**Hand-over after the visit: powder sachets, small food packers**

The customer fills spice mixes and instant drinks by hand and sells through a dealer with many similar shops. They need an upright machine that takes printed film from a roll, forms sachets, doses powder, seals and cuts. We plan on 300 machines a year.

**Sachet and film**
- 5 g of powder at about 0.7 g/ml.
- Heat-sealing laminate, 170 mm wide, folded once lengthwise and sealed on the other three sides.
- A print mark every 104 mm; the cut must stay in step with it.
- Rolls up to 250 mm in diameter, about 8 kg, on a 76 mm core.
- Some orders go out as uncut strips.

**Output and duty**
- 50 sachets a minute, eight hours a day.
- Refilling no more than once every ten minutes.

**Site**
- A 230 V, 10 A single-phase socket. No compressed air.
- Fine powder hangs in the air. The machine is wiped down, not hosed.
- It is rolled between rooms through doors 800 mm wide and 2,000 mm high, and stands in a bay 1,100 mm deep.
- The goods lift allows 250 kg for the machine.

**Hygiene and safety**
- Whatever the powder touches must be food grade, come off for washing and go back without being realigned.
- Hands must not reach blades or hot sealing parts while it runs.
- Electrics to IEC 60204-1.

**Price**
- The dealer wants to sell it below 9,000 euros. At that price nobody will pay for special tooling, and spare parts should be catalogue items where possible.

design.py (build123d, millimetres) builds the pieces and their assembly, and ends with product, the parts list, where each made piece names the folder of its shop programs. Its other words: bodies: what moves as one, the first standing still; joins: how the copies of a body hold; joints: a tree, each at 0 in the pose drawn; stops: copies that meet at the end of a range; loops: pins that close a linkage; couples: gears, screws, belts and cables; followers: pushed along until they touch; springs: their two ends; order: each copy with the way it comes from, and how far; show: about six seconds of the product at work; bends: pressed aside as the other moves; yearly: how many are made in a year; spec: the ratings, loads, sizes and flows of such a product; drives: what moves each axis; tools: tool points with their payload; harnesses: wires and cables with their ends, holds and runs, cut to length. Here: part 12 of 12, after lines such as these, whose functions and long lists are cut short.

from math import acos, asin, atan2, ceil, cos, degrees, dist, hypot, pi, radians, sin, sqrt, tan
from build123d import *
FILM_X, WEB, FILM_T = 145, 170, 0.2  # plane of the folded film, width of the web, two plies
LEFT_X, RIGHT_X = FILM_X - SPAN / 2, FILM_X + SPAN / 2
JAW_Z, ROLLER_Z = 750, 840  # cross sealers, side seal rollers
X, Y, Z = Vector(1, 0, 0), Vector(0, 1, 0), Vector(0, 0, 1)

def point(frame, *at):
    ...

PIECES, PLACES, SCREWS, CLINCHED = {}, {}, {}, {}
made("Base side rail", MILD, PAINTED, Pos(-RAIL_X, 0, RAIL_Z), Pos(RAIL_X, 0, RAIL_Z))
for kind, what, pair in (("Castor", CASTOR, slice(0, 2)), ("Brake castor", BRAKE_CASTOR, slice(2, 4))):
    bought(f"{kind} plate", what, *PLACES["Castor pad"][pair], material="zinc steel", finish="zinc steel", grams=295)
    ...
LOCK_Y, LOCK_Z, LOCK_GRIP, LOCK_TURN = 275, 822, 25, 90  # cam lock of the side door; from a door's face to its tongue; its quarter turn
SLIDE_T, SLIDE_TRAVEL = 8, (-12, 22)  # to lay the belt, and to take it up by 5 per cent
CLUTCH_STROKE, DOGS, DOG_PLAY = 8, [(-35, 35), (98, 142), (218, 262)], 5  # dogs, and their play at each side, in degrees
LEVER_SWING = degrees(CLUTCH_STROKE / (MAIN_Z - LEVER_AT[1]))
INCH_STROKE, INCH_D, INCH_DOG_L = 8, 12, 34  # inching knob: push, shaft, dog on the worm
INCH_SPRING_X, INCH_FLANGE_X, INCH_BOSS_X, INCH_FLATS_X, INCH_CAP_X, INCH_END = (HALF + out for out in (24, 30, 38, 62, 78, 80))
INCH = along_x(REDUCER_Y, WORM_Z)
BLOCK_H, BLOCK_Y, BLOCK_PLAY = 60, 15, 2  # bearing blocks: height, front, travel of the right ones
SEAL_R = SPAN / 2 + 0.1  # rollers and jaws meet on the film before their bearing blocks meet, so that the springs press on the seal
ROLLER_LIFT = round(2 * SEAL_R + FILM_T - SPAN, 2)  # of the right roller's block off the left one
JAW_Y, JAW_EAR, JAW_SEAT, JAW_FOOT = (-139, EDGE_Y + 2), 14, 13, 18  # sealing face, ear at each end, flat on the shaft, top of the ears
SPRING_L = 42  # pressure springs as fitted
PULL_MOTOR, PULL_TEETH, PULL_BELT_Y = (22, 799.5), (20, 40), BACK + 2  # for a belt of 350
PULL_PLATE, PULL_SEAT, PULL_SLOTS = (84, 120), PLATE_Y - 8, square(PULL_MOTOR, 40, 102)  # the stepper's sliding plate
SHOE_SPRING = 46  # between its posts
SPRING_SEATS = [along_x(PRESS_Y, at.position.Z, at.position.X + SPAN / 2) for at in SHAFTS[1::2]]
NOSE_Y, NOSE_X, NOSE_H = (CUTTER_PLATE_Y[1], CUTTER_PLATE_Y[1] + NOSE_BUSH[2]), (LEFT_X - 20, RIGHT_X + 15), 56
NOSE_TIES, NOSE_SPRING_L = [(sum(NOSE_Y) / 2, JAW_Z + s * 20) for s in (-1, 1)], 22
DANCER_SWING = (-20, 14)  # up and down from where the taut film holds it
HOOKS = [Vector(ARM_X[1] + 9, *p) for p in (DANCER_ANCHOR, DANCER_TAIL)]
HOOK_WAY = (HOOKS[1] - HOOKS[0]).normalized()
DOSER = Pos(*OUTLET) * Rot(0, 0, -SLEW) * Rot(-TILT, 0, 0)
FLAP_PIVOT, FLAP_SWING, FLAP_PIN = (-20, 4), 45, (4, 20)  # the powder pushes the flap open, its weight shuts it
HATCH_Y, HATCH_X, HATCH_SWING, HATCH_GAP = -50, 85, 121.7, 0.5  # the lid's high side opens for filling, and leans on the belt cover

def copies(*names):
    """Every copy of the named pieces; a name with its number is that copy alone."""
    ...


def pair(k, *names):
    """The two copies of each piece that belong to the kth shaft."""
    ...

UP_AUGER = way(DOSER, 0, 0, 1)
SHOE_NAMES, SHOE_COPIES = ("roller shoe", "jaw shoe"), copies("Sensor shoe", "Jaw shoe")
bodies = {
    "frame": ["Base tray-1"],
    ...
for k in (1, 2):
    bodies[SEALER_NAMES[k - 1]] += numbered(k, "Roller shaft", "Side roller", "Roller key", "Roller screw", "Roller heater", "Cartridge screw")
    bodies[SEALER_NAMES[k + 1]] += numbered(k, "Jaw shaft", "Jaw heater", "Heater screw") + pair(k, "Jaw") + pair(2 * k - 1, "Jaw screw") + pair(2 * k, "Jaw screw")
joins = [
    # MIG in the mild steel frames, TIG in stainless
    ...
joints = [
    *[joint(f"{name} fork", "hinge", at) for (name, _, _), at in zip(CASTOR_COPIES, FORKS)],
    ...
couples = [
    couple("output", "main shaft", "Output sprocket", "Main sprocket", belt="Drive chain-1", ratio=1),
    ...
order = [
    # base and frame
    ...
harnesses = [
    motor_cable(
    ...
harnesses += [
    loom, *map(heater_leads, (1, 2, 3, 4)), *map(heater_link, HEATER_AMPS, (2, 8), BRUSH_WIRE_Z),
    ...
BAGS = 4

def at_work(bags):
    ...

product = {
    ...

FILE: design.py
    "pieces": PIECES,
    "bodies": bodies,
    "joins": joins,
    "joints": joints,
    "couples": couples,
    "loops": [{"between": ["nose pressure", "right jaws"], "at": [RIGHT_X, sum(NOSE_Y) / 2, JAW_Z], "axis": list(Y)}],
    "stops": [
        *[{"joint": name, "at": 0, "between": [shoe, other]} for name, shoe, other in zip(SHOE_NAMES, SHOE_COPIES, ("Side roller-1", "Jaw shaft-1"))],
        *[{"joint": "clutch", "at": t, "between": ["Clutch sleeve-1", other]} for t, other in ((0, "Clutch gear-1"), (-CLUTCH_STROKE, "Main clip-4"))],
        {"joint": "outlet flap", "at": 0, "between": ["Outlet flap-1", "Auger tube-1"]},
        *[{"joint": "hatch", "at": t, "between": ["Hopper hatch-1", other]} for t, other in ((0, "Bridge-1"), (HATCH_SWING, "Belt cover-1"))],
        *[{"joint": "dancer", "at": t, "between": ["Dancer arm-1", f"Dancer stop-{k}"]} for k, t in enumerate(DANCER_SWING, 1)],
        *[{"joint": "motor slide", "at": t, "between": ["Motor slide-1", "Slide pin-1"]} for t in SLIDE_TRAVEL],
        {"joint": "roller pressure", "at": -FILM_T, "between": ["Side roller-2", "Side roller-1"]},
        {"joint": "roller pressure", "at": BLOCK_PLAY - ROLLER_LIFT, "between": ["Bearing block-2", "Right end plate-1"]},
        *[{"joint": "jaw pressure", "at": t, "between": ["Bearing block-4", other]} for t, other in ((0, "Bearing block-3"), (BLOCK_PLAY, "Right end plate-1"))],
    ],
    "bends": [["Film-1", copy] for copy in ("Side roller-2", *pair(2, "Jaw"), "Rotary blade-1", "Dancer rod-1")],
    "followers": [{"joint": "detent", "between": ["Detent ball-1", "Main shaft-1"], "toward": 1}],
    "springs": [
        *[{"copy": f"Shoe spring-{k + 1}", "from": [name, list(at.position)], "to": ["frame", list(point(at, 0, 0, SHOE_SPRING - 4))]} for k, (name, at) in enumerate(zip(SHOE_NAMES, PLACES["Shoe spring"]))],
        *[{"copy": copy, "from": [name, list(at.position)], "to": ["frame", list(point(at, 0, 0, SPRING_L))]} for copy, name, at in zip(copies("Pressure spring", "Jaw spring"), ("roller pressure", "jaw pressure"), SPRING_SEATS)],
        *[{"copy": f"Nose spring-{k}", "from": ["frame", list(at.position)], "to": ["nose pressure", list(point(at, 0, 0, NOSE_SPRING_L))]} for k, at in enumerate(PLACES["Nose spring"], 1)],
        {"copy": "Inching spring-1", "from": ["frame", list(point(INCH, 0, 0, INCH_SPRING_X))], "to": ["inching knob", list(point(INCH, 0, 0, INCH_BOSS_X + INCH_STROKE))]},
        {"copy": "Dancer spring-1", "from": ["frame", list(HOOKS[0] + HOOK_WAY * 2.5)], "to": ["dancer", list(HOOKS[1] - HOOK_WAY * 2.5)]},
    ],
    "drives": [
        # The motor could give 49 N m here; the inverter's current limit holds it to the reducer's 45. 60 bags a minute at 56 Hz.
        {"joint": "main shaft", "by": ["Motor-1", "Motor shaft-1"], "rated": 45, "peak": 70, "speed": 360},
        {"joint": "left roller", "by": ["Pull stepper-1", "Pull stepper shaft-1"], "rated": 6, "peak": 8.5, "speed": 280},
        {"joint": "auger", "by": ["Auger stepper-1", "Auger stepper shaft-1"], "rated": 1.5, "peak": 4.2, "speed": 5400},
        {"joint": "hopper", "by": ["Stir motor-1", "Stir motor shaft-1"], "rated": 12, "peak": 15, "speed": 120},
        {"joint": "feed roller", "by": ["Feed motor-1", "Feed motor shaft-1"], "rated": 0.8, "peak": 1, "speed": 600},
    ],
    "tools": [
        {"on": "Hopper-1", "at": list(point(DOSER, 0, 0, 350)), "payload_kg": 4},  # powder
        {"on": "Jaw-1", "at": [LEFT_X, sum(JAW_Y) / 2, JAW_Z + SEAL_R], "payload_kg": 0.1},  # a sachet
    ],
    "harnesses": harnesses,
    "order": order,
    "show": [
        *[{"move": at_work(half / 2), "seconds": 0.6, "steady": True} for half in range(1, 2 * BAGS + 1)],
        {"move": {"clutch lever": LEVER_SWING, "side latch": LOCK_TURN}, "seconds": 0.5},
        {"move": {"side door": 100, "hatch": HATCH_SWING}, "seconds": 1},
    ],
    "spec": {
        "size": [675, 953, 1753],
        "grams": 210000,
        "volts": 230,
        "watts": 1600,
        "hot": {copy: 200 for copy in copies("Roller heater", "Jaw heater")},
        "work": [
            {"drive": "take-up", "by": "hand", "out": "motor slide", "travel": SLIDE_TRAVEL[1] - SLIDE_TRAVEL[0], "newtons": 300},  # belt tension
            {"drive": "clutch lever", "by": "hand", "out": "clutch", "travel": CLUTCH_STROKE, "newtons": 40},  # over the detent
        ],
        "loads": [{"joint": "main shaft", "newton_metres": 45}, {"joint": "cutter", "newton_metres": 15}, {"joint": "auger", "newton_metres": 1.5}],
        "flows": [{"of": "powder", "in": list(point(DOSER, 60, 0, 500)), "out": list(point(DOSER, -7, 0, 2)), "open": {"outlet flap": FLAP_SWING}, "bore": 4}],
        "mates": [
            ["Motor slide-1", "IEC 71 base"],
            ["Pull plate-1", "NEMA 34 mount", [PULL_MOTOR[0], PULL_SEAT, PULL_MOTOR[1]], [0, -1, 0]],
            ["Motor stool-1", "NEMA 34 mount", list(PLACES["Auger stepper"][0].position), list(UP_AUGER)],
            ["Bearing block-1", "housing seat 6005"],
            ["Main housing-1", "housing seat 6004"],
            ["Cutter flange-1", "housing seat 6003"],
            ["Sealer gear-1", "keyed hub 20"],
            ["Motor pulley-1", "keyed hub 14"],
        ],
    },
}
